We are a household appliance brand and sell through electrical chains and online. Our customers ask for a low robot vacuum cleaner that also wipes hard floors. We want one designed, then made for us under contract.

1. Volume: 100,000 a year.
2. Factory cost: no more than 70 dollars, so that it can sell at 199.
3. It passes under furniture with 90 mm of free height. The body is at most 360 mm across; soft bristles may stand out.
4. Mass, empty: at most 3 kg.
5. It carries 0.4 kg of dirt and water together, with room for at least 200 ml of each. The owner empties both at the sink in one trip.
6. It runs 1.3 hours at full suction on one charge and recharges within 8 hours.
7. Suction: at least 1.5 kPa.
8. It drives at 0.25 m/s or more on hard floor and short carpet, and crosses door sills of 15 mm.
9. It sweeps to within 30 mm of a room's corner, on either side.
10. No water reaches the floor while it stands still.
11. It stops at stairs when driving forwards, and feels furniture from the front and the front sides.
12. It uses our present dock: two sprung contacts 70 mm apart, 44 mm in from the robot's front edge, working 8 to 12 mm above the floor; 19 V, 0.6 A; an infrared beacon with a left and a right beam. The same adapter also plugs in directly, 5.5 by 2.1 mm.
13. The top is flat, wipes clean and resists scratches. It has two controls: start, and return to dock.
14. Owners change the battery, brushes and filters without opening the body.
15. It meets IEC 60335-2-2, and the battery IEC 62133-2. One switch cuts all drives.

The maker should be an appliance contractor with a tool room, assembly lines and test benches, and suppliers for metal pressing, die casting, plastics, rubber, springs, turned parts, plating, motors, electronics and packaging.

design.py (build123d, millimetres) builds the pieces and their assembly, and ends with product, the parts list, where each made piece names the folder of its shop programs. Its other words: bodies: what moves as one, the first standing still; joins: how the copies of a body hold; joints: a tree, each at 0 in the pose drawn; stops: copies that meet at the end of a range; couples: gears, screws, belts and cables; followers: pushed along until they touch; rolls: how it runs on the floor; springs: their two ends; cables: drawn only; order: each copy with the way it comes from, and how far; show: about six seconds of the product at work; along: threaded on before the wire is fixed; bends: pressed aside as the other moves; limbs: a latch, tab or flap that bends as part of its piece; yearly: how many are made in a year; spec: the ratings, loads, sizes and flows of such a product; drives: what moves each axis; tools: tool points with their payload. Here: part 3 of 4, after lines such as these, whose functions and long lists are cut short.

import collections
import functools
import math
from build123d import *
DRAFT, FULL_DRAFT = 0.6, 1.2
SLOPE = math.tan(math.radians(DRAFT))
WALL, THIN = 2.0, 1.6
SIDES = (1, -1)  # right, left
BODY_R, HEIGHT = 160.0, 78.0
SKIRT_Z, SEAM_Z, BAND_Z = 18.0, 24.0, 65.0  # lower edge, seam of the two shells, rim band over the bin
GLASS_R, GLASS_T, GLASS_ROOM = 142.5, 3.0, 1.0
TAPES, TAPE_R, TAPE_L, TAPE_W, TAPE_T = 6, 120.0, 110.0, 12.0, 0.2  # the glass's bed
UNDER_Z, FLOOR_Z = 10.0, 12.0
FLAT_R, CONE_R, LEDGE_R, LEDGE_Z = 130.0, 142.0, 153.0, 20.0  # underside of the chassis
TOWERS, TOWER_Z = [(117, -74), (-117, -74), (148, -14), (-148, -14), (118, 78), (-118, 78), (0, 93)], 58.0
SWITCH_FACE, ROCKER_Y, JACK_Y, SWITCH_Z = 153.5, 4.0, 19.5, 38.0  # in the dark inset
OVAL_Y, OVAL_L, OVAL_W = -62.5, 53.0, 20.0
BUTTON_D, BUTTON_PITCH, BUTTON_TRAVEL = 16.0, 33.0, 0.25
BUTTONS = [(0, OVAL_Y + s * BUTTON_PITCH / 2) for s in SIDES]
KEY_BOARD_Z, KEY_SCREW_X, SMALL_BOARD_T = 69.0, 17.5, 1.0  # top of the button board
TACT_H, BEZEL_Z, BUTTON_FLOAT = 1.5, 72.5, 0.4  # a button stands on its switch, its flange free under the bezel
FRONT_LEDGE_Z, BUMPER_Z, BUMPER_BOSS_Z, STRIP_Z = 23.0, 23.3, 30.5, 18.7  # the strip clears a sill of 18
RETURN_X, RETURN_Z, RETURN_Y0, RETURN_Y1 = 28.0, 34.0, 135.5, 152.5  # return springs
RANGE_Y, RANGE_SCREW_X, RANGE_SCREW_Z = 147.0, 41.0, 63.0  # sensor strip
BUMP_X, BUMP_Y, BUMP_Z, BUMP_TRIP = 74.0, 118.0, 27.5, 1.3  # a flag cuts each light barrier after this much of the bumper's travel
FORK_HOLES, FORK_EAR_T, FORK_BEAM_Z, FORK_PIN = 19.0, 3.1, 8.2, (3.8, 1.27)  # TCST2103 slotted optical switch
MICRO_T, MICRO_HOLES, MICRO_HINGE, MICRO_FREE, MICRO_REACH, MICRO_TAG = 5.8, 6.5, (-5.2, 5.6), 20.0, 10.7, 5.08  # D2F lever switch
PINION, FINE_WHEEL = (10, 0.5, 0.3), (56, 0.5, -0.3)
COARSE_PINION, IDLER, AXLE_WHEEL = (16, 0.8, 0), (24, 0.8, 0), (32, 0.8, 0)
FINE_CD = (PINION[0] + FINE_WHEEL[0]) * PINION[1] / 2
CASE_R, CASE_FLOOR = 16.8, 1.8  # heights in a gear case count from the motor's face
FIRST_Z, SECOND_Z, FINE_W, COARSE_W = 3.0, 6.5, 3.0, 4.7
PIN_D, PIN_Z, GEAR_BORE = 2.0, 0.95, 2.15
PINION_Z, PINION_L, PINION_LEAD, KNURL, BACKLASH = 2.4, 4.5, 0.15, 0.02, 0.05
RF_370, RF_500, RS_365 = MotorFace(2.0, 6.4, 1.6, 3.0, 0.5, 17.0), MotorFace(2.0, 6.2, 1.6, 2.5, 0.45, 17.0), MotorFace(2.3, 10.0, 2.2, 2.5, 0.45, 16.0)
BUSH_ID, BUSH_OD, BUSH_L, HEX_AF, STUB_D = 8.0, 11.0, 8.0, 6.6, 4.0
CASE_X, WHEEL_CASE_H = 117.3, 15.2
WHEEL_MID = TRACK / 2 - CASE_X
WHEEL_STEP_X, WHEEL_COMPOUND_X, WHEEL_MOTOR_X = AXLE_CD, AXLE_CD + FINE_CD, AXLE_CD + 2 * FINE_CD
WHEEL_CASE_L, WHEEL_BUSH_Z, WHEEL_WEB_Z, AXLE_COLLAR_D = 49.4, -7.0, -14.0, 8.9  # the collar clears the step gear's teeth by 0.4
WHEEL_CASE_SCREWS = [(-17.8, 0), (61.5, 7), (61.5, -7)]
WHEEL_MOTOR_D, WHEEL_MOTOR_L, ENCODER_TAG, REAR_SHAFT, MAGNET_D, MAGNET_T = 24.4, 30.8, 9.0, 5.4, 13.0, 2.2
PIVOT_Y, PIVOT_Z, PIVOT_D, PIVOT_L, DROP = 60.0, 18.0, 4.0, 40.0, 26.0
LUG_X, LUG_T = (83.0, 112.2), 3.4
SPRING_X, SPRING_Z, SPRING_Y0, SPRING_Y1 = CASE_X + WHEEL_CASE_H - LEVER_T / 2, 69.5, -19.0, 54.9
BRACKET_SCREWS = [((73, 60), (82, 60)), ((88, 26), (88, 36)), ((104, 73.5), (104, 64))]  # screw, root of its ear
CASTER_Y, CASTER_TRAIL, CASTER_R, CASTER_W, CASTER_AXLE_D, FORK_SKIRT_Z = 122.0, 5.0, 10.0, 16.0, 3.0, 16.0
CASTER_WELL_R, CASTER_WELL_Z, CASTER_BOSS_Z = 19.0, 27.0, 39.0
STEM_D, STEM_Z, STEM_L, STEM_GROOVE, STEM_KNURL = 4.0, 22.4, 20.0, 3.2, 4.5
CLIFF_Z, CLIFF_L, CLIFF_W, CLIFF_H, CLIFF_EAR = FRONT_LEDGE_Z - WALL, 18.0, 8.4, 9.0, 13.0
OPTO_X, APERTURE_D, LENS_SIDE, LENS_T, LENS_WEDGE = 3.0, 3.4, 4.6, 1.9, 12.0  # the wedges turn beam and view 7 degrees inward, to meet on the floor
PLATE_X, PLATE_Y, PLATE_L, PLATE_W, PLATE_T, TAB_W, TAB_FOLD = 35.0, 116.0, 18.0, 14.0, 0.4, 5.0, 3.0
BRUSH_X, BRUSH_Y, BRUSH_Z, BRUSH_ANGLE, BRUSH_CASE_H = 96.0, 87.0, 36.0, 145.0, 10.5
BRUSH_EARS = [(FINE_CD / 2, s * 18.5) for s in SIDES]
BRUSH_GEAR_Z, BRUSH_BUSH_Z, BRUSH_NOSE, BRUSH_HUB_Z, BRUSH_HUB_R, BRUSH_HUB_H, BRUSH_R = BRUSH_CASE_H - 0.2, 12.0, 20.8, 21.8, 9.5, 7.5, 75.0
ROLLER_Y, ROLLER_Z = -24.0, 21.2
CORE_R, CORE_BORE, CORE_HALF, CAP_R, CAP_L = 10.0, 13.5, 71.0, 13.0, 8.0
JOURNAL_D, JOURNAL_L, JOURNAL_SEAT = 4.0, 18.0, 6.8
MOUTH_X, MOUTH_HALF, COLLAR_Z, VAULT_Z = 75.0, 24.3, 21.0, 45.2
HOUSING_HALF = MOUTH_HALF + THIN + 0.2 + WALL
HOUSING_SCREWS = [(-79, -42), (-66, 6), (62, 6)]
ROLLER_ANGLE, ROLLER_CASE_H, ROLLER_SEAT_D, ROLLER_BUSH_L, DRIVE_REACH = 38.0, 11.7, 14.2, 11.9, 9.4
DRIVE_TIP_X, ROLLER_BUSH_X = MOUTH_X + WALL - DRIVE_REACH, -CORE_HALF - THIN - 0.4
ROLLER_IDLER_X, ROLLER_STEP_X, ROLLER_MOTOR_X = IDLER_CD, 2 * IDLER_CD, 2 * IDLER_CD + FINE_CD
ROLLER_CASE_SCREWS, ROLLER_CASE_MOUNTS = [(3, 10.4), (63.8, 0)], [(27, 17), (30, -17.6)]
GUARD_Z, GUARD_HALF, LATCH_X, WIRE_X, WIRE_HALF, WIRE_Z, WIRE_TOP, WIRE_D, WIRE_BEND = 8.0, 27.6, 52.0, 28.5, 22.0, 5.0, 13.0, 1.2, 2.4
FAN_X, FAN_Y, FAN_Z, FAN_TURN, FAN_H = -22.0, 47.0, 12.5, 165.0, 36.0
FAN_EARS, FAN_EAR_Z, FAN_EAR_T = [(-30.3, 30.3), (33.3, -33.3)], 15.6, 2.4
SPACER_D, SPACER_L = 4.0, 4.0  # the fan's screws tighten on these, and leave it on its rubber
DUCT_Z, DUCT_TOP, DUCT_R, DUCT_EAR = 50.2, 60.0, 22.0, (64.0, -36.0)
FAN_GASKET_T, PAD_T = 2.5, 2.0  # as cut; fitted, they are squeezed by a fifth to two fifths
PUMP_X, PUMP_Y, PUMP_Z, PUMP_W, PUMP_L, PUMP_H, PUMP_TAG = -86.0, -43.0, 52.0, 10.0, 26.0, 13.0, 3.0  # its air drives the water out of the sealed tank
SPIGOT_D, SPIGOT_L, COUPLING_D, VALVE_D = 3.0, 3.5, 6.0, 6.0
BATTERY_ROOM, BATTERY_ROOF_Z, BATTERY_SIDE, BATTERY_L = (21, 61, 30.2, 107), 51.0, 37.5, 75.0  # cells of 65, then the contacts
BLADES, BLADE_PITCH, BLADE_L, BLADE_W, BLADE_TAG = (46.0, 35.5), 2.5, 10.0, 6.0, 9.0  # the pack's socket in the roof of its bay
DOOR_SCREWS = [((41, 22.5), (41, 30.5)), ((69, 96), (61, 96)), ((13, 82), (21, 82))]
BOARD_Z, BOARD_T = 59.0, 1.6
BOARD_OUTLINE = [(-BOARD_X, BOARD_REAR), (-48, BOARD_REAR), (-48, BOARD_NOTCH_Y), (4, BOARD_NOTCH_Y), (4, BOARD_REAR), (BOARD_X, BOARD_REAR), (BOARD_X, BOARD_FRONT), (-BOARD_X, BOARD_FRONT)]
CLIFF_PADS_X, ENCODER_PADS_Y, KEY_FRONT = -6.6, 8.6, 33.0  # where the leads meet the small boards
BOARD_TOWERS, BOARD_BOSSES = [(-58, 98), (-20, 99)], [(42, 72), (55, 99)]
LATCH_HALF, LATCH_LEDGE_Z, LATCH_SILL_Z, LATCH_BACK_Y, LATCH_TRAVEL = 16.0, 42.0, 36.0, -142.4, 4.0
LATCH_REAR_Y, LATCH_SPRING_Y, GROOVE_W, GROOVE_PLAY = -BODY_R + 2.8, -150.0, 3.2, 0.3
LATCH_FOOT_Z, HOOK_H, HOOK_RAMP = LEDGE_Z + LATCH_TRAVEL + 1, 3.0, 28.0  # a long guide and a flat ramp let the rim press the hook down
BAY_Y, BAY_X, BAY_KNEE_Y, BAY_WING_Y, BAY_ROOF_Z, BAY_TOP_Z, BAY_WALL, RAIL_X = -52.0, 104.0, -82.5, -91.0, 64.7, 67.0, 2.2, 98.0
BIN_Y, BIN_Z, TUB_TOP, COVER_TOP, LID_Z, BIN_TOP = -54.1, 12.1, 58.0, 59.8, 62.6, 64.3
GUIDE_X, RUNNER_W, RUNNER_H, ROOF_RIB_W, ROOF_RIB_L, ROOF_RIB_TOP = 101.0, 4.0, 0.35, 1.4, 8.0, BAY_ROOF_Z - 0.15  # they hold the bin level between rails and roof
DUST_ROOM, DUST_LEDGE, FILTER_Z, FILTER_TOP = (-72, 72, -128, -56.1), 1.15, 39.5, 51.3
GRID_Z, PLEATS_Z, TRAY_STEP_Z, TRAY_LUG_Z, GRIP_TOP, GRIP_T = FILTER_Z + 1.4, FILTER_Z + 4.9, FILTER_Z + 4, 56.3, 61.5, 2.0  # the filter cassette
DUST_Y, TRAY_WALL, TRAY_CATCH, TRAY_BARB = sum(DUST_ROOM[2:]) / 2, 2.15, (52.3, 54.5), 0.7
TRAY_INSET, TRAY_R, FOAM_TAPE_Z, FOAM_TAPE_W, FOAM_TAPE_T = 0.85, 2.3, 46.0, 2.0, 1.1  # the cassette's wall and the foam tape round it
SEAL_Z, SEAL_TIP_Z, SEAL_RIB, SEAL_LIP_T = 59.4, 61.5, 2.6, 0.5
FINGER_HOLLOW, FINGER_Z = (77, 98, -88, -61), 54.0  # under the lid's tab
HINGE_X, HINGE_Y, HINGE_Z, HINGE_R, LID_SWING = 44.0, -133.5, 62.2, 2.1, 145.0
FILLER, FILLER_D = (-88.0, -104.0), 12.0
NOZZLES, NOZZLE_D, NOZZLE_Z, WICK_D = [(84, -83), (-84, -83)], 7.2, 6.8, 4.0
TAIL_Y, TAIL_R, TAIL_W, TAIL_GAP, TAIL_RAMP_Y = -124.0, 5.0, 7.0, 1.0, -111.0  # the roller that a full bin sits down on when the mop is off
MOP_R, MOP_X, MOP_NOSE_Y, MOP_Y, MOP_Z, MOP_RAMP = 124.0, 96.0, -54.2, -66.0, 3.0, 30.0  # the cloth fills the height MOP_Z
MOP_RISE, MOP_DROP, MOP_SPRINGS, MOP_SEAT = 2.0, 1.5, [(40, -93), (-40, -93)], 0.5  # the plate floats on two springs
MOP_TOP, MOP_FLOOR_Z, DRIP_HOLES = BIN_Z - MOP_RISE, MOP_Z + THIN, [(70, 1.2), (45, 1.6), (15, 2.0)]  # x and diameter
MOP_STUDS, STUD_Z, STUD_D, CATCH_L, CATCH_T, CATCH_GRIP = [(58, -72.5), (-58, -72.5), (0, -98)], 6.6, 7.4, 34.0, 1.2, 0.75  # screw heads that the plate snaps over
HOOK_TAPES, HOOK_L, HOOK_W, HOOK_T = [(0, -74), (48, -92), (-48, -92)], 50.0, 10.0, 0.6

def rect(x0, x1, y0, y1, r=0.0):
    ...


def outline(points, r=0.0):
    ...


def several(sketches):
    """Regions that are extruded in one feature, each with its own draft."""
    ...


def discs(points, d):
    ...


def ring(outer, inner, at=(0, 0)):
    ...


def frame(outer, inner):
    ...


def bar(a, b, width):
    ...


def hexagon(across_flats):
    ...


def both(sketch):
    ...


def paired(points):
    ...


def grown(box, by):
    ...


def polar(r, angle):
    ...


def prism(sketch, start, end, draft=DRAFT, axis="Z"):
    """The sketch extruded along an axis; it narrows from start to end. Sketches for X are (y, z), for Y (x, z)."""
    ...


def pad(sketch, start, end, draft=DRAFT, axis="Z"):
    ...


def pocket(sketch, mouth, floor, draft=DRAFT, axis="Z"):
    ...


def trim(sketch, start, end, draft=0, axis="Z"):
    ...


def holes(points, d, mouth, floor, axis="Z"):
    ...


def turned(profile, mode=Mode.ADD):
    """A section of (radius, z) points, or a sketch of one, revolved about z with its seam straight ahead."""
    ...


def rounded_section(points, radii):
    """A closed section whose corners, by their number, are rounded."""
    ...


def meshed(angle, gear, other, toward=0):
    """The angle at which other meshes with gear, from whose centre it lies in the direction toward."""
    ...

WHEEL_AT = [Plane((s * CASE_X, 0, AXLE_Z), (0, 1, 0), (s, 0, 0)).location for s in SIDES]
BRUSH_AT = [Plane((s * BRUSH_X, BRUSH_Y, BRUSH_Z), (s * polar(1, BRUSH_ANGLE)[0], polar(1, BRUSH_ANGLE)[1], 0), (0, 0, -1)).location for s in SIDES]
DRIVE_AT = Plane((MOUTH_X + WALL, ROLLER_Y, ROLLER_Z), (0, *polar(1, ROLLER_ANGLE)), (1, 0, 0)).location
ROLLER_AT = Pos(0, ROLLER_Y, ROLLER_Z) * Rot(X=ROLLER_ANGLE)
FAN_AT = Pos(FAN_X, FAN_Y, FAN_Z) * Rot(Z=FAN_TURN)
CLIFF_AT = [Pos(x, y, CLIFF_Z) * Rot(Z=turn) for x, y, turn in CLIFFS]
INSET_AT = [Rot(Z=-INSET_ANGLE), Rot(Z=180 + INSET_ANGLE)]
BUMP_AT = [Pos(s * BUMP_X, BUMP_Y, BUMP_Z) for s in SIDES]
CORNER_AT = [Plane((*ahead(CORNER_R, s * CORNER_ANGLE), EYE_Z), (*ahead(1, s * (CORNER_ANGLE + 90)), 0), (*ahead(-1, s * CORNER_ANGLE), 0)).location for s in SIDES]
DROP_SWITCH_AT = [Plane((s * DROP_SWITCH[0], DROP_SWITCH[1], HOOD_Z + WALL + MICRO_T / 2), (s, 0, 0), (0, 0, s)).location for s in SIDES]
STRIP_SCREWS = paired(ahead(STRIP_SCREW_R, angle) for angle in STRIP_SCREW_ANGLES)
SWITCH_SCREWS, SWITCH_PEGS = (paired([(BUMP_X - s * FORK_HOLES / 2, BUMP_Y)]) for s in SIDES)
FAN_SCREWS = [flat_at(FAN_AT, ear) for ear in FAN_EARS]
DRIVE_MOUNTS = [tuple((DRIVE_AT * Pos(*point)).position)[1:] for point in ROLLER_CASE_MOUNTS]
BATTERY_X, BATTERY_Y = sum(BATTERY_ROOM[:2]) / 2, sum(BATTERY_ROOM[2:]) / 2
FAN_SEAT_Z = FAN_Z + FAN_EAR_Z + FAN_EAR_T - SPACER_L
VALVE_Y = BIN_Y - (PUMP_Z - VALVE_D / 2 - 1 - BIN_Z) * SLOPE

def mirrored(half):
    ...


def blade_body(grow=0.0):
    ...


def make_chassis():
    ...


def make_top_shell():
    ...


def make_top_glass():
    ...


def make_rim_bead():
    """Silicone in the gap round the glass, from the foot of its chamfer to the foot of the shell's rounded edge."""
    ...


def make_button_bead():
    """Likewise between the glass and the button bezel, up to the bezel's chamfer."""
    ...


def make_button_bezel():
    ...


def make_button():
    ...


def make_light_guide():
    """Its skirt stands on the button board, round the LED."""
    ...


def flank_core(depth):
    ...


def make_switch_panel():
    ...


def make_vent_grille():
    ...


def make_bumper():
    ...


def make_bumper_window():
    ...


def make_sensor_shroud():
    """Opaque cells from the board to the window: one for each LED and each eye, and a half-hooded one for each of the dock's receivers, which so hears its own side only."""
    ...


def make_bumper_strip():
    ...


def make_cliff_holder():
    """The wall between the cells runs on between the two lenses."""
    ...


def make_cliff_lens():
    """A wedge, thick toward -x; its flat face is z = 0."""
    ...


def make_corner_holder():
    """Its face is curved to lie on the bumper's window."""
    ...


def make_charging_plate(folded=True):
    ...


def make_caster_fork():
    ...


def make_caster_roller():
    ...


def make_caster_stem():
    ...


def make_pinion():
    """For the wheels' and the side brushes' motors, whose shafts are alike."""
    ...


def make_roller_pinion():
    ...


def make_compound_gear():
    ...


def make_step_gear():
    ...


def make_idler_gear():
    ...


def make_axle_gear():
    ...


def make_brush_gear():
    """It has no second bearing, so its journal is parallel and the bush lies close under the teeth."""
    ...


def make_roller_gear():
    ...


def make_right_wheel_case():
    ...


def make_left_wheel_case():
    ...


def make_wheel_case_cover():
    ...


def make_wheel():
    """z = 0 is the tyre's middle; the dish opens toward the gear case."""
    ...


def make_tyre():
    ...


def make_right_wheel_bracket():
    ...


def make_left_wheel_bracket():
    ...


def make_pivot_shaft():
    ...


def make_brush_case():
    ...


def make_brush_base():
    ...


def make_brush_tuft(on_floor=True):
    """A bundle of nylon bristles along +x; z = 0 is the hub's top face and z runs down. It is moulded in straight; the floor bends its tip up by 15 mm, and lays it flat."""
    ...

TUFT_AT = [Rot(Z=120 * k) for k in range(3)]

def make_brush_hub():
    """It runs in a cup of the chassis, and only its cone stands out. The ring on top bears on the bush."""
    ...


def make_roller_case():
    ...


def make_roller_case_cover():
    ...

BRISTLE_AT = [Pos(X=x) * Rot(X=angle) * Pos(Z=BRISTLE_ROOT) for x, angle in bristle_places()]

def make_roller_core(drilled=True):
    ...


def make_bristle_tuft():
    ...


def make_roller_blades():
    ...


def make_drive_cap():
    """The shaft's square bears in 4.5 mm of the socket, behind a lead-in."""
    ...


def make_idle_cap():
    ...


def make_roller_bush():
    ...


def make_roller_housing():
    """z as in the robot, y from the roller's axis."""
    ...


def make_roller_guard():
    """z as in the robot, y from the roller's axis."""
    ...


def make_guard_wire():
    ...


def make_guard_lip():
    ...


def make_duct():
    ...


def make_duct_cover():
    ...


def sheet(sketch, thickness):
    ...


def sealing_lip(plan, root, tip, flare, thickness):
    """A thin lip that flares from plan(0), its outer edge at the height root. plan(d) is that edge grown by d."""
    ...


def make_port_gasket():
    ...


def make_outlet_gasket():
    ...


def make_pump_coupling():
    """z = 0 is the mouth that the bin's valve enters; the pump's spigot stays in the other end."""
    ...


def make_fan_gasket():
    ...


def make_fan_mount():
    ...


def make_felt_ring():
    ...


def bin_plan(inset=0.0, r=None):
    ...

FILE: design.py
def make_bin_cover():
    x0, x1, y0, y1 = DUST_ROOM
    lug = rounded_section([(HINGE_Y - HINGE_R - 0.3, COVER_TOP - 1), (HINGE_Y + HINGE_R + 0.3, COVER_TOP - 1), (HINGE_Y + HINGE_R, BIN_TOP), (HINGE_Y - HINGE_R, BIN_TOP)], {2: 1.8, 3: 1.8})
    with BuildPart() as lugs:
        pad(lug, -BAY_X, BAY_X, 0, "X")
        trim(both(rect(HINGE_X + 0.2, HINGE_X + 5.2, HINGE_Y - 5, HINGE_Y + 5)), TUB_TOP, BAND_Z, FULL_DRAFT)
    with BuildPart() as p:
        pad(bin_plan(0.45), TUB_TOP, COVER_TOP, FULL_DRAFT)
        pad(rect(*grown(DUST_ROOM, 1.5), 4.5), COVER_TOP, LID_Z - 0.2, FULL_DRAFT)
        pad(several([both(rect(78, 79.4, -122, -94)), rect(-60, 60, y0 - 3, y0 - 1.7), discs([FILLER], FILLER_D + 3.2)]), TUB_TOP, TUB_TOP - 2.4, 0)
        pad(rect(-HINGE_X, HINGE_X, LATCH_BACK_Y, LATCH_BACK_Y + 2.2), COVER_TOP, BIN_TOP)  # backs the latch and stops the open lid
        pad(both(rect(GUIDE_X - ROOF_RIB_W / 2, GUIDE_X + ROOF_RIB_W / 2, BIN_Y - 1 - ROOF_RIB_L, BIN_Y - 1)), COVER_TOP, ROOF_RIB_TOP, FULL_DRAFT)  # they bear on the bay's roof against the bin's overhang
        add(lugs.part)
        for s in SIDES:
            holes([(HINGE_Y, HINGE_Z)], PIN_D - 0.02, s * HINGE_X, s * (HINGE_X + 6), "X")
        pocket(rect(*DUST_ROOM, 3), LID_Z, TUB_TOP - 1)
        pocket(mirrored([(LATCH_HALF - 1.2, LATCH_BACK_Y), (LATCH_HALF - 1.2, LATCH_BACK_Y - 2.6), (LATCH_HALF + 2.5, LATCH_BACK_Y - 2.6), (LATCH_HALF + 2.5, -170)]), COVER_TOP, TUB_TOP, 0)
        pocket(discs([FILLER], FILLER_D), COVER_TOP, TUB_TOP - 3)
        pad(rect(*grown(FINGER_HOLLOW, THIN), 6 + THIN), TUB_TOP, FINGER_Z - THIN, 10)
        pocket(rect(*FINGER_HOLLOW, 6), COVER_TOP, FINGER_Z, 10)
    return p.part


def make_bin_lid():
    x0, x1, y0, y1 = DUST_ROOM
    knuckle = rounded_section([(HINGE_Y - HINGE_R, HINGE_Z - HINGE_R), (HINGE_Y + HINGE_R - 0.2, HINGE_Z - HINGE_R), (HINGE_Y + HINGE_R + 0.2, LID_Z), (y0, LID_Z), (y0, BIN_TOP), (HINGE_Y - HINGE_R, BIN_TOP)], {0: 2, 1: 1.5, 5: 2})
    with BuildPart() as p:
        pad(several([rect(*grown(DUST_ROOM, 1.58), 4.5), rect(x1 - 4, FINGER_HOLLOW[0] + 8, FINGER_HOLLOW[2] + 3, FINGER_HOLLOW[3] - 3, 4), rect(-HINGE_X + 1, HINGE_X - 1, HINGE_Y + 1.4, y0)]), BIN_TOP, LID_Z, 0)
        pad(frame(rect(*grown(DUST_ROOM, -SEAL_RIB), 1.6), rect(*grown(DUST_ROOM, -SEAL_RIB - 1.3), 0.5)), LID_Z, TUB_TOP + 1)
        pad(both(several(rect(x1 - 9, x1 - SEAL_RIB - 0.1, y - 0.7, y + 0.7) for y in (y0 + 16, y1 - 16))), LID_Z, FILTER_TOP + 0.1)
        for s in SIDES:
            pad(knuckle, s * (HINGE_X - 6), s * HINGE_X, 0, "X")
            holes([(HINGE_Y, HINGE_Z)], PIN_D + 0.2, s * (HINGE_X - 7), s * HINGE_X, "X")
    return p.part


def make_lid_seal():
    """A sleeve stretched round the lid's rib, with a lip that bends in by 0.25 in the cover's opening."""
    root = 0.25 - (SEAL_TIP_Z - SEAL_Z)
    sleeve = lambda d: rect(*grown(DUST_ROOM, root + d), 2.3 + d)
    with BuildPart() as p:
        pad(frame(sleeve(0), rect(*grown(DUST_ROOM, -SEAL_RIB - 0.1), 1.5)), SEAL_Z, LID_Z - 0.2, 0)
        add(sealing_lip(sleeve, SEAL_Z, SEAL_TIP_Z, 45, SEAL_LIP_T))
    return p.part


def filter_plan(inset, r=2.2):
    return rect(*grown(DUST_ROOM, -inset), r)


def tray_windows():
    return rect(-GRIP_T / 2 - 0.1, GRIP_T / 2 + 0.1, *TRAY_CATCH)


def make_filter_tray():
    """A cassette for mesh, foam and pleats, which lifts out with all three and leaves the dirt open."""
    x0, x1, y0, y1 = grown(DUST_ROOM, -3.7)
    w, h = (x1 - x0 + 2) / 6, (y1 - y0 + 2) / 3
    with BuildPart() as p:
        pad(filter_plan(0.35, 3.6), TRAY_STEP_Z, FILTER_Z)
        pad(filter_plan(TRAY_INSET, TRAY_R), TRAY_STEP_Z, TRAY_LUG_Z)
        pocket(filter_plan(TRAY_WALL), TRAY_LUG_Z, GRID_Z)
        pocket(both(rect(6, BODY_R, -BODY_R, 0)), TRAY_LUG_Z, FILTER_TOP, 5)
        pocket(tray_windows(), DUST_ROOM[2], DUST_ROOM[3], 0, "Y")
        pocket(several(rect(x0 + i * w, x0 + (i + 1) * w - 2, y0 + k * h, y0 + (k + 1) * h - 2, 1.5) for i in range(6) for k in range(3)), FILTER_Z, FILTER_Z + 2, 0)
    return p.part


def make_filter_handle():
    """A bridge with a pull loop. It snaps into the tray's two lugs and holds the filters in; y counts from the tray's middle."""
    end, (low, high) = DUST_ROOM[3] - DUST_Y - TRAY_WALL - 0.15, TRAY_CATCH
    half = [(end, FILTER_TOP), (end, low + 0.2), (end + TRAY_BARB, low + 1.6), (end + TRAY_BARB, high - 0.05), (end, high - 0.05), (end, TRAY_LUG_Z), (end - 8, TRAY_LUG_Z), (end - 16, GRIP_TOP)]
    with BuildPart() as p:
        pad(frame(mirrored(half), bar((-11, TRAY_LUG_Z), (11, TRAY_LUG_Z), 5)), -GRIP_T / 2, GRIP_T / 2, 0, "X")
    return p.part


def make_mesh_filter():
    return sheet(filter_plan(TRAY_WALL + 0.3), 0.5)


def make_foam_filter():
    return sheet(filter_plan(TRAY_WALL + 0.2), 3)


def make_filler_plug():
    """Airtight: the tank gives water only while the pump feeds it air."""
    r = FILLER_D / 2
    with BuildPart() as p:
        turned([(0, -5.4), (r - 0.5, -5.4), (r + 0.4, -4.6), (r + 0.15, -4.25), (r + 0.2, 0), (r + 3, 0), (r + 3, 1.4), (r - 1.4, 1.4), (r - 1.6, -3.8), (0, -3.8)])
        pad(bar((r + 2, 0), (r + 6, 0), 6), 0, 1.4, 0)
    return p.part


def make_latch():
    side, rear, ledge = LATCH_HALF - 1.7, LATCH_REAR_Y, LATCH_LEDGE_Z - THIN
    tip_y, tip_z = rear + 1.2, BAND_Z + HOOK_H
    toe_y = tip_y + (tip_z - BIN_TOP) / math.tan(math.radians(HOOK_RAMP))
    hook = outline([(rear + 0.25, BIN_TOP - 1), (rear + 0.3, tip_z), (tip_y, tip_z), (toe_y, BIN_TOP), (toe_y, BIN_TOP - 1)])
    half = (GROOVE_W - GROOVE_PLAY) / 2 - (BIN_TOP - TUB_TOP) * SLOPE
    flanges = rect(-LATCH_HALF - 1.8, LATCH_HALF + 1.8, LATCH_BACK_Y - 1 - half, LATCH_BACK_Y - 1 + half)  # they taper as their grooves do
    with BuildPart() as lip:
        pad(rect(-LATCH_HALF + 0.3, LATCH_HALF - 0.3, -170, rear + 3), ledge, LATCH_LEDGE_Z + 0.5, 0)
        add(flank_core(0), mode=Mode.INTERSECT)
    with BuildPart() as p:
        for end in (ledge, BIN_TOP):
            pad(rect(-side, side, rear, LATCH_BACK_Y - 0.2), TUB_TOP, end)
        pad(flanges, TUB_TOP, LATCH_FOOT_Z)
        pad(rect(-side + 0.6, side - 0.6, rear + 0.3, rear + 0.3 + THIN), ledge, LATCH_SILL_Z - 2)
        pad(ring(5.4, 3.4, (0, LATCH_SPRING_Y)), ledge, ledge - 3, 0)
        add(lip.part)
        for x in (-5, 0, 5):
            pad(hook, x - 0.9, x + 0.9, 0, "X")
        add(finger_pocket(), mode=Mode.SUBTRACT)
    return p.part


def finger_pocket():
    """Open to the rear, with a floor that is dished for the finger."""
    half = LATCH_HALF - 3.1
    with BuildSketch() as s:
        with BuildLine():
            Polyline((-half, LATCH_LEDGE_Z + 0.7), (-half, BIN_TOP - 1.3), (half, BIN_TOP - 1.3), (half, LATCH_LEDGE_Z + 0.7))
            ThreePointArc((half, LATCH_LEDGE_Z + 0.7), (0, LATCH_LEDGE_Z - 0.3), (-half, LATCH_LEDGE_Z + 0.7))
        make_face()
    return prism(s.sketch, -BODY_R - 1, LATCH_BACK_Y - 1.8, axis="Y")

def mop_plan(inset=0.0, front=MOP_NOSE_Y):
    """With a notch for the tail roller."""
    notch = TAIL_W / 2 + 3.4 + inset
    with BuildSketch() as s:
        Circle(MOP_R - inset)
        add(rect(-MOP_X + inset, MOP_X - inset, -170, front - inset), mode=Mode.INTERSECT)
        fillet(s.vertices(), 6 - inset)
        add(rect(-notch, notch, -170, TAIL_RAMP_Y + inset, 2 + inset), mode=Mode.SUBTRACT)
    return s.sketch


def catch_windows():
    """Under each stud and the beam that catches it."""
    r = STUD_D / 2
    with BuildSketch() as s:
        Circle(r + 0.6)
        add(rect(-CATCH_L / 2, CATCH_L / 2, -r - CATCH_T - 1.7, -r + CATCH_GRIP + 0.6))
    return several(Pos(*at) * s.sketch for at in MOP_STUDS)


def mop_catch():
    """A beam between two posts, behind a stud. Its barb ramps both ways: it goes on and off with about 7 N."""
    face, reach = -STUD_D / 2 - 0.3, CATCH_GRIP + 0.3
    low = STUD_Z + MOP_DROP - 0.3
    with BuildPart() as p:
        pad(rect(-CATCH_L / 2, CATCH_L / 2, face - CATCH_T, face), MOP_TOP, MOP_TOP - 3, 0)
        pad(both(rect(CATCH_L / 2, CATCH_L / 2 + THIN, face - CATCH_T - 1.4, face + 1.6)), MOP_FLOOR_Z, MOP_TOP)
        pad(both(rect(CATCH_L / 2 - 1, CATCH_L / 2 + 0.5, face - CATCH_T, face)), MOP_TOP, MOP_TOP - 3, 0)
        pad(outline([(face, low), (face + reach, low + reach), (face + reach, MOP_TOP - reach), (face, MOP_TOP)]), -2, 2, 0, "X")
    return p.part


def make_mop_plate():
    toe_z, gutter_y = MOP_Z / 2, NOZZLES[0][1]
    nose_z = toe_z + (MOP_NOSE_Y - MOP_Y) * math.tan(math.radians(MOP_RAMP))
    with BuildPart() as hollow:
        pad(mop_plan(THIN), MOP_TOP, MOP_FLOOR_Z)
        trim(outline([(-170, 0), (MOP_Y - 6, 0), (MOP_Y, toe_z + 1.9), (MOP_NOSE_Y, nose_z + 1.9), (-170, BAND_Z)]), -BODY_R, BODY_R, axis="X")
    with BuildPart() as p:
        pad(mop_plan(), MOP_TOP, toe_z)
        trim(outline([(-170, MOP_Z), (MOP_Y - 1.2, MOP_Z), (MOP_Y - 1, toe_z), (MOP_Y, toe_z), (MOP_NOSE_Y, nose_z), (MOP_NOSE_Y, BIN_Z), (-170, BIN_Z)]), -BODY_R, BODY_R, axis="X")
        add(hollow.part, mode=Mode.SUBTRACT)
        # The nozzles drip into their sockets, and a gutter shares the water out over the cloth
        pad(discs(NOZZLES, NOZZLE_D + 3.2), MOP_FLOOR_Z, MOP_TOP)
        pad(bar(*NOZZLES, 5.2), MOP_FLOOR_Z, MOP_TOP - 1)
        pocket(several([discs(NOZZLES, NOZZLE_D + 0.4), bar(*NOZZLES, 2.6)]), MOP_TOP, MOP_FLOOR_Z)
        for x, d in DRIP_HOLES:
            holes(paired([(x, gutter_y)]), d, MOP_Z, MOP_FLOOR_Z)
        pad(several(ring(MOP_SPRING[0] - 2 * MOP_SPRING[1] + 0.04, 3.4, at) for at in MOP_SPRINGS), MOP_FLOOR_Z, MOP_FLOOR_Z + 1.5, 0)  # tight in the springs' end coils
        pocket(catch_windows(), MOP_Z, MOP_FLOOR_Z, 0)
        add([Pos(*at) * mop_catch() for at in MOP_STUDS])
        pocket(several(Pos(*at) * hook_tape_plan(0.3) for at in HOOK_TAPES), MOP_Z, MOP_Z + HOOK_T / 2, 0)
    return p.part


def hook_tape_plan(grow=0.0):
    return rect(*grown((-HOOK_L / 2, HOOK_L / 2, -HOOK_W / 2, HOOK_W / 2), grow))


def make_mop_cloth():
    return sheet(mop_plan(front=MOP_Y - 1.4), MOP_Z)


# ================================================================ Springs (outside, wire, fitted length) and boards
WHEEL_SPRING = (5.4, 0.6, SPRING_Y1 - SPRING_Y0)
RETURN_SPRING = (5.6, 0.4, RETURN_Y1 - RETURN_Y0)
LATCH_SPRING = (7.0, 0.6, LATCH_LEDGE_Z - THIN - LEDGE_Z)
MOP_SPRING = (6.5, 0.4, BIN_Z + MOP_SEAT - MOP_FLOOR_Z)


def coil(outside, wire, length):
    return sheet(ring(outside, outside - 2 * wire), length)


def make_wheel_spring():
    return coil(*WHEEL_SPRING)


def make_bumper_spring():
    return coil(*RETURN_SPRING)


def make_latch_spring():
    return coil(*LATCH_SPRING)


def make_mop_spring():
    return coil(*MOP_SPRING)


# Each board: outline, corner radius, thickness, holes (x, y, diameter)
MAIN_BOARD = (BOARD_OUTLINE, 2, BOARD_T, [(*at, 2.9) for at in BOARD_TOWERS + BOARD_BOSSES] + [(*TOWERS[-1], 11)])
KEY_BOARD = ([(-22, -27), (22, -27), (22, KEY_FRONT), (-22, KEY_FRONT)], 2, SMALL_BOARD_T, [(s * KEY_SCREW_X, 0, 2.4) for s in SIDES])
RANGE_BOARD = ([(-45, -21), (45, -21), (45, 4), (-45, 4)], 2, SMALL_BOARD_T, [(s * RANGE_SCREW_X, 0, 2.4) for s in SIDES])
CLIFF_BOARD = ([(-9, -4.2), (16.5, -4.2), (16.5, 4.2), (-9, 4.2)], 1, SMALL_BOARD_T, [(CLIFF_EAR, 0, 2.4)])
ENCODER_BOARD = ([(-12, -3), (-3, -11), (3, -11), (12, -3), (12, 5), (5, 12), (-5, 12), (-12, 5)], 1, SMALL_BOARD_T, [(0, 0, 7)] + [(s * ENCODER_TAG, 0, 1.4) for s in SIDES])


def board(points, radius, thickness, bores):
    with BuildPart() as p:
        pad(outline(points, radius), 0, thickness, 0)
        for x, y, d in bores:
            holes([(x, y)], d, 0, thickness)
    return p.part


def make_main_board():
    return board(*MAIN_BOARD)


def make_button_board():
    return board(*KEY_BOARD)


def make_bumper_board():
    return board(*RANGE_BOARD)


def make_cliff_board():
    return board(*CLIFF_BOARD)


def make_encoder_board():
    return board(*ENCODER_BOARD)


# ================================================================ Bought parts
def pan_screw(d, length, head, height, point):
    with BuildPart() as p:
        turned([(0, -length), (d / 2 * (0.2 if point else 0.76), -length), (d / 2, -length + (0.8 * d if point else 0.12 * d)), (d / 2, 0), (head / 2, 0), (head / 2, 0.55 * height), (head / 3, height), (0, height)])
        pocket(several(Rot(Z=a) * rect(-head / 4, head / 4, -d / 9, d / 9) for a in (0, 90)), height, 0.3 * height, 0)
    return p.part


def tapping_screw(d, length):
    return pan_screw(d, length, 1.9 * d, 0.83 * d, True)


def countersunk_screw(d, length):
    with BuildPart() as p:
        turned([(0, -length), (0.1 * d, -length), (d / 2, -length + 0.8 * d), (d / 2, -d / 2), (d, 0), (0, 0)])
        pocket(several(Rot(Z=a) * rect(-d / 2, d / 2, -d / 9, d / 9) for a in (0, 90)), 0, -0.35 * d, 0)
    return p.part


def dowel(d, length):
    with BuildPart() as p:
        pad(discs([(0, 0)], d), 0, length, 0)
        chamfer(p.edges().filter_by(GeomType.CIRCLE), d / 10)
    return p.part


def motor_can(face, d, length, tag_x):
    """A brushed motor's fixed part: its face at z = 0, two tapped holes, two solder tags behind."""
    bore = face.shaft / 2 + 0.05
    with BuildPart() as p:
        turned([(bore, face.boss_height), (face.boss / 2, face.boss_height), (face.boss / 2, 0), (d / 2 - 0.6, 0), (d / 2, -0.6), (d / 2, -length + 2), (d / 2 - 0.3, -length + 2), (d / 2 - 0.3, -length),
                (3.2, -length), (3.2, -length - 1.6), (bore, -length - 1.6)])
        holes([(0, s * face.centres / 2) for s in SIDES], face.screw, 0, -4.5)
        pad(discs([(s * tag_x, 0) for s in SIDES], 1.3), -length, -length - 2.4, 0)
    return p.part


def motor_shaft(face, length):
    """length lies behind the motor's face; the end that takes the pinion is knurled."""
    with BuildPart() as p:
        pad(discs([(0, 0)], face.shaft), 0, length + PINION_Z + PINION_L, 0)
        pad(discs([(0, 0)], face.shaft + KNURL), length + PINION_Z, length + PINION_Z + PINION_L - 0.5, 0)
    return p.part


def make_blower():
    """Scroll case with its inlet collar up, two ears, and the driver board underneath."""
    outlet = [(0, 0), (19, 30), (22.7, 39.3), (47, 24), (41, -8)]
    with BuildPart() as p:
        pad(several([discs([(0, 0)], 78.6), discs([(1.6, -1.2)], 80.4)]), 4, 26, 0)
        pad(outline(outlet), 4, 26, 0)
        turned([(0, 26), (33, 26), (18.5, 31), (18.5, FAN_H), (0, FAN_H)])
        pad(several([discs([(0, 0)], 42), Rot(Z=100) * rect(15, 30, -6, 6)]), 0, 4, 0)
        holes(FAN_EARS, 10.6, 0, FAN_H)
        pad(several(bar((x, y), (0.85 * x, 0.85 * y), 9) for x, y in FAN_EARS), FAN_EAR_Z, FAN_EAR_Z + FAN_EAR_T, 0)
        holes(FAN_EARS, 4.2, 0, FAN_H)
        pocket(several([discs([(0, 0)], 71), outline([(10, 0), (20.5, 29), (25, 41), (46, 26.5), (34, -8)])]), 6, 24, 0)
        holes([(0, 0)], 26, 24, FAN_H)
        holes([(0, 0)], 3.1, 1, 6)
    return p.part


def make_impeller():
    with BuildPart() as p:
        turned([(0, 1.2), (1.5, 1.2), (1.5, 7), (32, 7), (32, 8.5), (11, 8.5), (4, 17), (0, 18)])
        pad(several(Rot(Z=40 * k) * bar((12, 0), polar(31, 50), 1.2) for k in range(9)), 8, 22, 0)
    return p.part


def blades(thickness, width):
    return several(rect(k * BLADE_PITCH - thickness / 2, k * BLADE_PITCH + thickness / 2, -width / 2, width / 2) for k in (-1, 0, 1))


def make_battery_socket():
    """z = 0 is the face of its flange that lies under the roof."""
    with BuildPart() as p:
        pad(blade_body(), 0, BLADE_TAG - 1.5, 0)
        snap_wings(BLADE_L / 2, BLADE_TAG - 1.5, WALL + 0.05)
        pad(blade_body(0.9), -1.2, 0, 0)
        pad(blades(0.8, 2.8), -6.5, BLADE_TAG, 0)
    return p.part


def make_battery():
    half = BATTERY_SIDE / 2
    with BuildPart() as p:
        pad(rect(-half, half, 0, BATTERY_SIDE, 9), -BATTERY_L / 2, BATTERY_L / 2, 0, "Y")
        pocket(Pos(BLADES[0] - BATTERY_X, BLADES[1] - BATTERY_Y) * blades(0.8, 3.6), BATTERY_SIDE, BATTERY_SIDE - 6, 0)
    return p.part


def make_microswitch():
    """Mounting holes on the x axis, the lever toward +y."""
    with BuildPart() as p:
        pad(several([rect(-6.4, 6.4, -1.5, 5), rect(MICRO_HINGE[0] - 1.2, MICRO_HINGE[0] + 0.6, 4, MICRO_HINGE[1] - 0.3)]), -MICRO_T / 2, MICRO_T / 2, 0)
        pad(several(rect(x - 0.45, x + 0.45, -4.5, 0) for x in (-MICRO_TAG, 0, MICRO_TAG)), -0.3, 0.3, 0)
        holes([(s * MICRO_HOLES / 2, 0) for s in SIDES], 2, -MICRO_T, MICRO_T)
    return p.part


def make_bump_sensor():
    """Two towers with the beam between them, on a bar with two holes; four pins underneath."""
    with BuildPart() as p:
        pad(rect(-12.25, 12.25, -3.15, 3.15, 3), 0, FORK_EAR_T, 0)
        pad(both(rect(1.55, 5.95, -3.15, 3.15)), FORK_EAR_T, 10.8, 0)
        holes(paired([(FORK_HOLES / 2, 0)]), 3.3, 0, FORK_EAR_T)
        pad(discs(paired((FORK_PIN[0], s * FORK_PIN[1]) for s in SIDES), 0.6), 0, -3.2, 0)
    return p.part


def make_air_pump():
    """z = 0 is the face with the spigot; two solder tags behind."""
    with BuildPart() as p:
        pad(rect(-PUMP_W / 2, PUMP_W / 2, -PUMP_H / 2, PUMP_H / 2, 2), 0, PUMP_L, 0)
        pad(ring(SPIGOT_D, 1.5), 0, -SPIGOT_L, 0)
        pad(discs(paired([(PUMP_TAG, 0)]), 1.2), PUMP_L, PUMP_L + 2.4, 0)
    return p.part


def make_check_valve():
    """z = 0 is the face of its flange that lies on the tank; the duckbill inside is left out."""
    tip = BAY_Y + SPIGOT_L - VALVE_Y
    with BuildPart() as p:
        turned([(0.75, -7), (VALVE_D / 2 - 0.4, -7), (VALVE_D / 2, -6), (VALVE_D / 2, 0), (4, 0), (4, 0.8), (SPIGOT_D / 2, 0.8), (SPIGOT_D / 2, tip - 0.8), (SPIGOT_D / 2 - 0.4, tip), (0.75, tip)])
    return p.part


def make_switch_lever():
    with BuildPart() as p:
        pad(several([rect(0, 12.8, -0.2, 0.2), discs([(0, 0)], 0.56)]), -1.8, 1.8, 0)
    return p.part


def make_tact_switch():
    with BuildPart() as p:
        pad(rect(-2.55, 2.55, -2.55, 2.55, 0.8), 0, 1.1, 0)
        holes([(0, 0)], 2.1, 1.1, 0.8 - BUTTON_TRAVEL)
    return p.part


def snap_wings(x, root, catch):
    """A sprung wing on each end of a body, sloping out from its root to the face that catches the panel."""
    way = 1 if catch > root else -1
    pocket(both(rect(x - 1.4, x, -2.3, 2.3)), root + way, catch + way, 0)
    pad(both(outline([(x - 0.6, root), (x, root), (x + 0.6, catch - way), (x + 0.6, catch), (x, catch), (x, catch - way)])), -2, 2, 0, "Y")


def make_rocker_switch():
    with BuildPart() as p:
        pad(rect(-9.5, 9.5, -6.35, 6.35), -11, 0, 0)
        snap_wings(9.5, -11, -1.85)
        pad(rect(-10.5, 10.5, -7.5, 7.5), 0, 2, 0)
        pad(outline([(-8.3, 2), (8.3, 2), (8.3, 5.1), (0, 3.1), (-8.3, 2.6)]), -5, 5, 0, "Y")
        pad(both(rect(3.1, 3.9, -2.4, 2.4)), -17.1, -11, 0)
    return p.part


def make_jack():
    with BuildPart() as p:
        turned([(0, -13), (3.25, -13), (3.25, -8), (4, -8), (4, 0), (5, 0), (5, 2), (2.85, 2), (2.85, -7), (1, -7), (1, 1), (0, 1)])
    return p.part


def make_jack_nut():
    with BuildPart() as p:
        pad(frame(hexagon(13), discs([(0, 0)], 8)), 0, 4, 0)
    return p.part


def make_e_clip():
    return sheet(frame(ring(7, STEM_GROOVE), outline([(0, -1.35), (4, -1.9), (4, 1.9), (0, 1.35)])), 0.6)


def make_pleated_filter():
    x0, x1, y0, y1 = grown(DUST_ROOM, -TRAY_WALL - 0.4)
    height, pleats = FILTER_TOP - PLEATS_Z, 24
    ridge = [(x0 + 0.5 + k * (x1 - x0 - 1) / (2 * pleats), 0.1 + k % 2 * (height - 1.2)) for k in range(2 * pleats + 1)]
    with BuildPart() as p:
        pad(frame(filter_plan(TRAY_WALL + 0.15, 2.1), filter_plan(TRAY_WALL + 1.45, 1)), 0, height, 0)
        pad(outline(ridge + [(x, z + 1) for x, z in reversed(ridge)]), y0 + 1, y1 - 1, 0, "Y")
    return p.part


def make_filter_seal():
    """Round the tray; the bin's wall squeezes it by a third."""
    inner = TRAY_INSET + 0.02
    return sheet(frame(filter_plan(inner - FOAM_TAPE_T, TRAY_R + FOAM_TAPE_T), filter_plan(inner, TRAY_R)), FOAM_TAPE_W)


# ================================================================ Assembly
FLIP = Rot(X=180)


def along_x(x, y, z, way=1):
    return Plane((x, y, z), (0, 1, 0), (way, 0, 0)).location


def along_y(x, y, z, way=1):
    return Plane((x, y, z), (-way, 0, 0), (0, way, 0)).location


def gear_at(place, x, z, angle):
    return place * Pos(x, 0, z) * Rot(Z=angle)


# Each gear is turned so that its teeth stand in its neighbour's gaps
WHEEL_STEP_TURN = meshed(0, AXLE_WHEEL, COARSE_PINION)
WHEEL_COMPOUND_TURN = meshed(WHEEL_STEP_TURN, FINE_WHEEL, PINION)
WHEEL_PINION_TURN = meshed(WHEEL_COMPOUND_TURN, FINE_WHEEL, PINION)
BRUSH_COMPOUND_TURN = meshed(0, FINE_WHEEL, PINION)
BRUSH_PINION_TURN = meshed(BRUSH_COMPOUND_TURN, FINE_WHEEL, PINION, 180)
IDLER_TURN = meshed(0, COARSE_PINION, IDLER)
ROLLER_STEP_TURN = meshed(IDLER_TURN, IDLER, COARSE_PINION)
ROLLER_PINION_TURN = meshed(ROLLER_STEP_TURN, FINE_WHEEL, PINION)
BRUSH_MOTOR_D, BRUSH_MOTOR_L, ROLLER_MOTOR_D, ROLLER_MOTOR_L = 32.0, 19.5, 27.7, 32.6  # 500 and 365 cans
BRUSH_TAG, ROLLER_TAG = 11.0, 10.0
MOTORS = [*((place, 0, RF_500) for place in BRUSH_AT), (DRIVE_AT, ROLLER_MOTOR_X, RS_365)]
SENSOR_AT = CLIFF_AT + CORNER_AT
FLAP_AT = along_y(0, DUST_ROOM[3] - DUST_LEDGE, FILTER_Z - 0.2, -1) * Rot(X=-DRAFT)
PANEL_AT = INSET_AT[0] * Plane((SWITCH_FACE, 0, SWITCH_Z), (0, 0, 1), (1, 0, 0)).location
ENCODER_AT = [place * Pos(WHEEL_MOTOR_X, 0, -WHEEL_MOTOR_L) * Rot(Z=turn) * FLIP for place, turn in zip(WHEEL_AT, (180, 0))]
COVER_SCREWS = [screw for screw, _ in DOOR_SCREWS] + [(s * x, y) for s in SIDES for (x, y), _ in BRACKET_SCREWS] + HOUSING_SCREWS

if __name__ == "__main__":
    screw_22x5, screw_22x6, screw_22x8, mop_stud = tapping_screw(2.2, 5.5), tapping_screw(2.2, 6.5), tapping_screw(2.2, 8), pan_screw(2.2, 5.5, STUD_D, 1.3, True)
    screw_26x8, screw_26x10, screw_29x13 = tapping_screw(2.6, 8), tapping_screw(2.6, 10), tapping_screw(2.9, 13)
    flat_screw, strip_screw = countersunk_screw(2.6, 8), countersunk_screw(2.2, 10)
    motor_screw, wheel_motor_screw = pan_screw(RF_500.screw, 5, 5, 2.1, False), pan_screw(RF_370.screw, 5, 5.6, 2.4, False)
    long_pin, short_pin, bush = dowel(PIN_D, 16), dowel(PIN_D, 12), sheet(ring(BUSH_OD, BUSH_ID), BUSH_L)
    pinion, compound_gear, step_gear, axle_gear, brush_gear = make_pinion(), make_compound_gear(), make_step_gear(), make_axle_gear(), make_brush_gear()
    wheel_motor, wheel_rotor = motor_can(RF_370, WHEEL_MOTOR_D, WHEEL_MOTOR_L, ENCODER_TAG), motor_shaft(RF_370, WHEEL_MOTOR_L + REAR_SHAFT)
    brush_motor, brush_rotor = motor_can(RF_500, BRUSH_MOTOR_D, BRUSH_MOTOR_L, BRUSH_TAG), motor_shaft(RF_500, BRUSH_MOTOR_L + 1)
    wheel_cover, tyre, pivot_shaft, wheel_spring, encoder_board = make_wheel_case_cover(), make_tyre(), make_pivot_shaft(), make_wheel_spring(), make_encoder_board()
    brush_case, brush_base, brush_hub, felt_ring = make_brush_case(), make_brush_base(), make_brush_hub(), make_felt_ring()
    microswitch, switch_lever, tact_switch, button = make_microswitch(), make_switch_lever(), make_tact_switch(), make_button()
    cliff_lens, cliff_board, charging_plate, bumper_spring = make_cliff_lens(), make_cliff_board(), make_charging_plate(), make_bumper_spring()
    cliff_holder, corner_holder, bump_sensor = make_cliff_holder(), make_corner_holder(), make_bump_sensor()
    bristle_tuft, guard_wire, fan_mount, mop_spring = make_bristle_tuft(), make_guard_wire(), make_fan_mount(), make_mop_spring()
    tape = sheet(rect(-TAPE_L / 2, TAPE_L / 2, -TAPE_W / 2, TAPE_W / 2), TAPE_T)
    magnet, plunger, wick = sheet(ring(MAGNET_D, RF_370.shaft + 0.04), MAGNET_T), sheet(discs([(0, 0)], 2), TACT_H - 0.8), sheet(discs([(0, 0)], WICK_D + 0.4), 8)
    hook_tape, fan_spacer = sheet(hook_tape_plan(), HOOK_T), sheet(ring(SPACER_D, 3.1), SPACER_L)

    assembly = Compound(children=[
        Pos() * make_chassis(),  # Chassis-1
        Pos() * make_top_shell(),  # Top shell-1
        *[Rot(Z=k * 360 / TAPES) * Pos(0, TAPE_R, HEIGHT - GLASS_T) * tape for k in range(TAPES)],  # Glass tape
        Pos(Z=HEIGHT - GLASS_T + TAPE_T) * make_top_glass(),  # Top glass-1
        Pos() * make_button_bezel(),  # Button bezel-1
        Pos() * make_rim_bead(),  # Rim bead-1
        Pos() * make_button_bead(),  # Button bead-1
        *[Pos(x, y, KEY_BOARD_Z) * button for x, y in BUTTONS],  # Button
        *[Pos(x, y, KEY_BOARD_Z) * tact_switch for x, y in BUTTONS],  # Tact switch
        *[Pos(x, y, KEY_BOARD_Z + 0.8) * plunger for x, y in BUTTONS],  # Tact plunger
        Pos(0, OVAL_Y, BEZEL_Z) * make_light_guide(),  # Light guide-1
        Pos(0, OVAL_Y, KEY_BOARD_Z - SMALL_BOARD_T) * make_button_board(),  # Button board-1
        *[Pos(s * KEY_SCREW_X, OVAL_Y, KEY_BOARD_Z - SMALL_BOARD_T) * FLIP * screw_22x5 for s in SIDES],  # Button board screw
        *[Pos(x, y, TOWER_Z - WALL) * FLIP * screw_26x10 for x, y in TOWERS],  # Shell screw
        INSET_AT[0] * make_switch_panel(),  # Switch panel-1
        PANEL_AT * Pos(Y=-ROCKER_Y) * make_rocker_switch(),  # Power switch-1
        PANEL_AT * Pos(Y=-JACK_Y) * make_jack(),  # Charging jack-1
        PANEL_AT * Pos(0, -JACK_Y, -5.8) * make_jack_nut(),  # Jack nut-1
        INSET_AT[1] * make_vent_grille(),  # Vent grille-1

        Pos() * make_bumper(),  # Bumper-1
        Pos() * make_bumper_window(),  # Bumper window-1
        Pos() * make_sensor_shroud(),  # Sensor shroud-1
        *[place * corner_holder for place in CORNER_AT],  # Corner holder
        *[place * Pos(CLIFF_EAR, 0, CLIFF_H + SMALL_BOARD_T) * screw_22x5 for place in CORNER_AT],  # Corner screw
        Pos() * make_bumper_strip(),  # Bumper strip-1
        *[Pos(x, y, STRIP_Z) * FLIP * strip_screw for x, y in STRIP_SCREWS],  # Strip screw
        along_y(0, RANGE_Y - SMALL_BOARD_T, RANGE_SCREW_Z) * make_bumper_board(),  # Bumper board-1
        *[along_y(s * RANGE_SCREW_X, RANGE_Y - SMALL_BOARD_T, RANGE_SCREW_Z, -1) * screw_22x6 for s in SIDES],  # Bumper board screw
        *[along_y(s * RETURN_X, RETURN_Y0, RETURN_Z) * bumper_spring for s in SIDES],  # Bumper spring
        *[place * microswitch for place in DROP_SWITCH_AT],  # Microswitch
        *[place * Pos(*MICRO_HINGE) * Rot(Z=MICRO_FREE) * switch_lever for place in DROP_SWITCH_AT],  # Switch lever
        *[place * bump_sensor for place in BUMP_AT],  # Bump sensor
        *[Pos(x, y, BUMP_Z + FORK_EAR_T) * screw_26x8 for x, y in SWITCH_SCREWS],  # Switch screw

        WHEEL_AT[0] * make_right_wheel_case(),  # Right wheel case-1
        WHEEL_AT[1] * make_left_wheel_case(),  # Left wheel case-1
        *[place * wheel_cover for place in WHEEL_AT],  # Wheel case cover
        *[place * Pos(x, y, WHEEL_CASE_H + THIN) * screw_22x8 for place in WHEEL_AT for x, y in WHEEL_CASE_SCREWS],  # Case screw
        *[place * Pos(WHEEL_MOTOR_X) * wheel_motor for place in WHEEL_AT],  # Wheel motor
        *[place * Pos(WHEEL_MOTOR_X, s * RF_370.centres / 2, CASE_FLOOR) * wheel_motor_screw for place in WHEEL_AT for s in SIDES],  # Wheel motor screw
        *[place * Pos(WHEEL_MOTOR_X, 0, -WHEEL_MOTOR_L - REAR_SHAFT) * wheel_rotor for place in WHEEL_AT],  # Wheel motor shaft
        *[place * encoder_board for place in ENCODER_AT],  # Encoder board
        *[place * Pos(Z=REAR_SHAFT - MAGNET_T) * magnet for place in ENCODER_AT],  # Encoder magnet
        *[gear_at(place, WHEEL_MOTOR_X, PINION_Z, WHEEL_PINION_TURN) * pinion for place in WHEEL_AT],  # Pinion
        *[gear_at(place, WHEEL_COMPOUND_X, FIRST_Z, WHEEL_COMPOUND_TURN) * compound_gear for place in WHEEL_AT],  # Compound gear
        *[gear_at(place, WHEEL_STEP_X, SECOND_Z, WHEEL_STEP_TURN) * step_gear for place in WHEEL_AT],  # Step gear
        *[place * Pos(Z=WHEEL_CASE_H - 0.5 - COARSE_W) * FLIP * axle_gear for place in WHEEL_AT],  # Axle gear
        *[place * Pos(x, 0, PIN_Z) * long_pin for place in WHEEL_AT for x in (WHEEL_COMPOUND_X, WHEEL_STEP_X)],  # Long pin
        *[place * Pos(Z=WHEEL_BUSH_Z) * bush for place in WHEEL_AT],  # Bush
        *[place * Pos(Z=WHEEL_MID) * make_wheel() for place in WHEEL_AT],  # Wheel
        *[place * Pos(Z=WHEEL_MID) * tyre for place in WHEEL_AT],  # Tyre
        *[place * Pos(Z=WHEEL_WEB_Z - WALL) * FLIP * screw_26x10 for place in WHEEL_AT],  # Wheel screw
        Pos() * make_right_wheel_bracket(),  # Right wheel bracket-1
        Pos() * make_left_wheel_bracket(),  # Left wheel bracket-1
        *[along_x(s * LUG_X[0], PIVOT_Y, PIVOT_Z, s) * pivot_shaft for s in SIDES],  # Pivot shaft
        *[along_y(s * SPRING_X, SPRING_Y0, SPRING_Z) * wheel_spring for s in SIDES],  # Wheel spring

        *[place * brush_case for place in BRUSH_AT],  # Brush case
        *[place * brush_base for place in BRUSH_AT],  # Brush base
        *[place * Pos(x, y, BRUSH_CASE_H - WALL) * FLIP * screw_26x10 for place in BRUSH_AT for x, y in BRUSH_EARS],  # Brush case screw
        *[place * brush_motor for place in BRUSH_AT],  # Brush motor
        *[place * Pos(Z=-BRUSH_MOTOR_L - 1) * brush_rotor for place in BRUSH_AT],  # Brush motor shaft
        *[gear_at(place, 0, PINION_Z, BRUSH_PINION_TURN) * pinion for place in BRUSH_AT],  # Pinion
        *[gear_at(place, FINE_CD, FIRST_Z, BRUSH_COMPOUND_TURN) * compound_gear for place in BRUSH_AT],  # Compound gear
        *[place * Pos(Z=BRUSH_GEAR_Z) * brush_gear for place in BRUSH_AT],  # Brush gear
        *[place * Pos(FINE_CD, 0, PIN_Z) * short_pin for place in BRUSH_AT],  # Short pin
        *[place * Pos(Z=BRUSH_BUSH_Z) * bush for place in BRUSH_AT],  # Bush
        *[place * Pos(Z=BRUSH_NOSE) * felt_ring for place in BRUSH_AT],  # Felt ring
        *[place * Pos(Z=BRUSH_HUB_Z) * brush_hub for place in BRUSH_AT],  # Brush hub
        *[place * Pos(Z=BRUSH_HUB_Z) * arm * make_brush_tuft() for place in BRUSH_AT for arm in TUFT_AT],  # Brush tuft
        *[place * Pos(Z=BRUSH_HUB_Z + BRUSH_HUB_H - 2.1) * screw_22x8 for place in BRUSH_AT],  # Brush screw

        Pos(Y=ROLLER_Y) * make_roller_housing(),  # Roller housing-1
        DRIVE_AT * make_roller_case(),  # Roller case-1
        DRIVE_AT * make_roller_case_cover(),  # Roller case cover-1
        *[DRIVE_AT * Pos(x, y, ROLLER_CASE_H + THIN) * screw_22x8 for x, y in ROLLER_CASE_SCREWS],  # Case screw
        *[along_x(MOUTH_X - 0.4 + (z - FLOOR_Z) * SLOPE, y, z, -1) * screw_22x8 for y, z in DRIVE_MOUNTS],  # Case screw
        DRIVE_AT * Pos(ROLLER_MOTOR_X) * motor_can(RS_365, ROLLER_MOTOR_D, ROLLER_MOTOR_L, ROLLER_TAG),  # Roller motor-1
        DRIVE_AT * Pos(ROLLER_MOTOR_X, 0, -ROLLER_MOTOR_L - 1) * motor_shaft(RS_365, ROLLER_MOTOR_L + 1),  # Roller motor shaft-1
        gear_at(DRIVE_AT, ROLLER_MOTOR_X, PINION_Z, ROLLER_PINION_TURN) * make_roller_pinion(),  # Roller pinion-1
        gear_at(DRIVE_AT, ROLLER_STEP_X, FIRST_Z, ROLLER_STEP_TURN) * step_gear,  # Step gear-3
        gear_at(DRIVE_AT, ROLLER_IDLER_X, SECOND_Z, IDLER_TURN) * make_idler_gear(),  # Idler gear-1
        DRIVE_AT * Pos(Z=SECOND_Z) * FLIP * make_roller_gear(),  # Roller gear-1

        *[DRIVE_AT * Pos(x, 0, PIN_Z) * short_pin for x in (ROLLER_STEP_X, ROLLER_IDLER_X)],  # Short pin
        DRIVE_AT * Pos(Z=SECOND_Z - 0.2 - BUSH_L) * bush,  # Bush-5
        *[place * Pos(x, s * face.centres / 2, CASE_FLOOR) * motor_screw for place, x, face in MOTORS for s in SIDES],  # Motor screw
        ROLLER_AT * make_roller_core(),  # Roller core-1
        ROLLER_AT * make_roller_blades(),  # Roller blades-1
        *[ROLLER_AT * place * bristle_tuft for place in BRISTLE_AT],  # Bristle tuft
        ROLLER_AT * along_x(CORE_HALF, 0, 0) * make_drive_cap(),  # Drive cap-1
        ROLLER_AT * along_x(-CORE_HALF, 0, 0, -1) * make_idle_cap(),  # Idle cap-1
        along_x(-CORE_HALF + JOURNAL_SEAT, ROLLER_Y, ROLLER_Z, -1) * dowel(JOURNAL_D, JOURNAL_L),  # Roller journal-1
        along_x(ROLLER_BUSH_X, ROLLER_Y, ROLLER_Z, -1) * make_roller_bush(),  # Roller bush-1
        Pos(Y=ROLLER_Y) * make_roller_guard(),  # Roller guard-1
        *[Pos(s * WIRE_X, ROLLER_Y) * guard_wire for s in SIDES],  # Guard wire
        Pos(0, ROLLER_Y, GUARD_Z) * make_guard_lip(),  # Guard lip-1

        FAN_AT * make_blower(),  # Blower-1
        FAN_AT * make_impeller(),  # Impeller-1
        *[Pos(x, y, FAN_SEAT_Z) * fan_mount for x, y in FAN_SCREWS],  # Fan mount
        *[Pos(x, y, FAN_SEAT_Z) * fan_spacer for x, y in FAN_SCREWS],  # Fan spacer
        *[Pos(x, y, FAN_Z + FAN_EAR_Z + FAN_EAR_T) * screw_29x13 for x, y in FAN_SCREWS],  # Fan screw
        Pos(FAN_X, FAN_Y, DUCT_Z - FAN_GASKET_T) * make_fan_gasket(),  # Fan gasket-1
        Pos() * make_duct(),  # Duct-1
        Pos() * make_duct_cover(),  # Duct cover-1
        *[Pos(x, y, DUCT_TOP + THIN) * screw_26x8 for x, y in paired([DUCT_EAR])],  # Duct screw
        along_y(0, ROLLER_Y - HOUSING_HALF + 0.15, 0, -1) * make_port_gasket(),  # Port gasket-1
        along_y(0, BAY_Y, 0, -1) * make_outlet_gasket(),  # Outlet gasket-1
        along_y(PUMP_X, PUMP_Y, PUMP_Z) * make_air_pump(),  # Air pump-1
        along_y(PUMP_X, BAY_Y, PUMP_Z) * make_pump_coupling(),  # Pump coupling-1

        Pos(0, CASTER_Y) * make_caster_fork(),  # Caster fork-1
        Pos(0, CASTER_Y, STEM_Z) * make_caster_stem(),  # Caster stem-1
        Pos(0, CASTER_Y, CASTER_BOSS_Z + 0.22) * make_e_clip(),  # Caster clip-1
        along_x(0, CASTER_Y - CASTER_TRAIL, CASTER_R) * make_caster_roller(),  # Caster roller-1
        along_x(-11, CASTER_Y - CASTER_TRAIL, CASTER_R) * dowel(CASTER_AXLE_D, 22),  # Caster axle-1
        *[Pos(s * PLATE_X, PLATE_Y, UNDER_Z) * charging_plate for s in SIDES],  # Charging plate
        *[place * cliff_holder for place in CLIFF_AT],  # Cliff holder
        *[place * Rot(Z=turn) * Pos(OPTO_X, 0, LENS_T) * cliff_lens for place in CLIFF_AT for turn in (0, 180)],  # Cliff lens
        *[place * Pos(Z=CLIFF_H + SMALL_BOARD_T) * FLIP * cliff_board for place in SENSOR_AT],  # Cliff board
        *[place * Pos(CLIFF_EAR, 0, CLIFF_H + SMALL_BOARD_T) * screw_22x8 for place in CLIFF_AT],  # Cliff screw
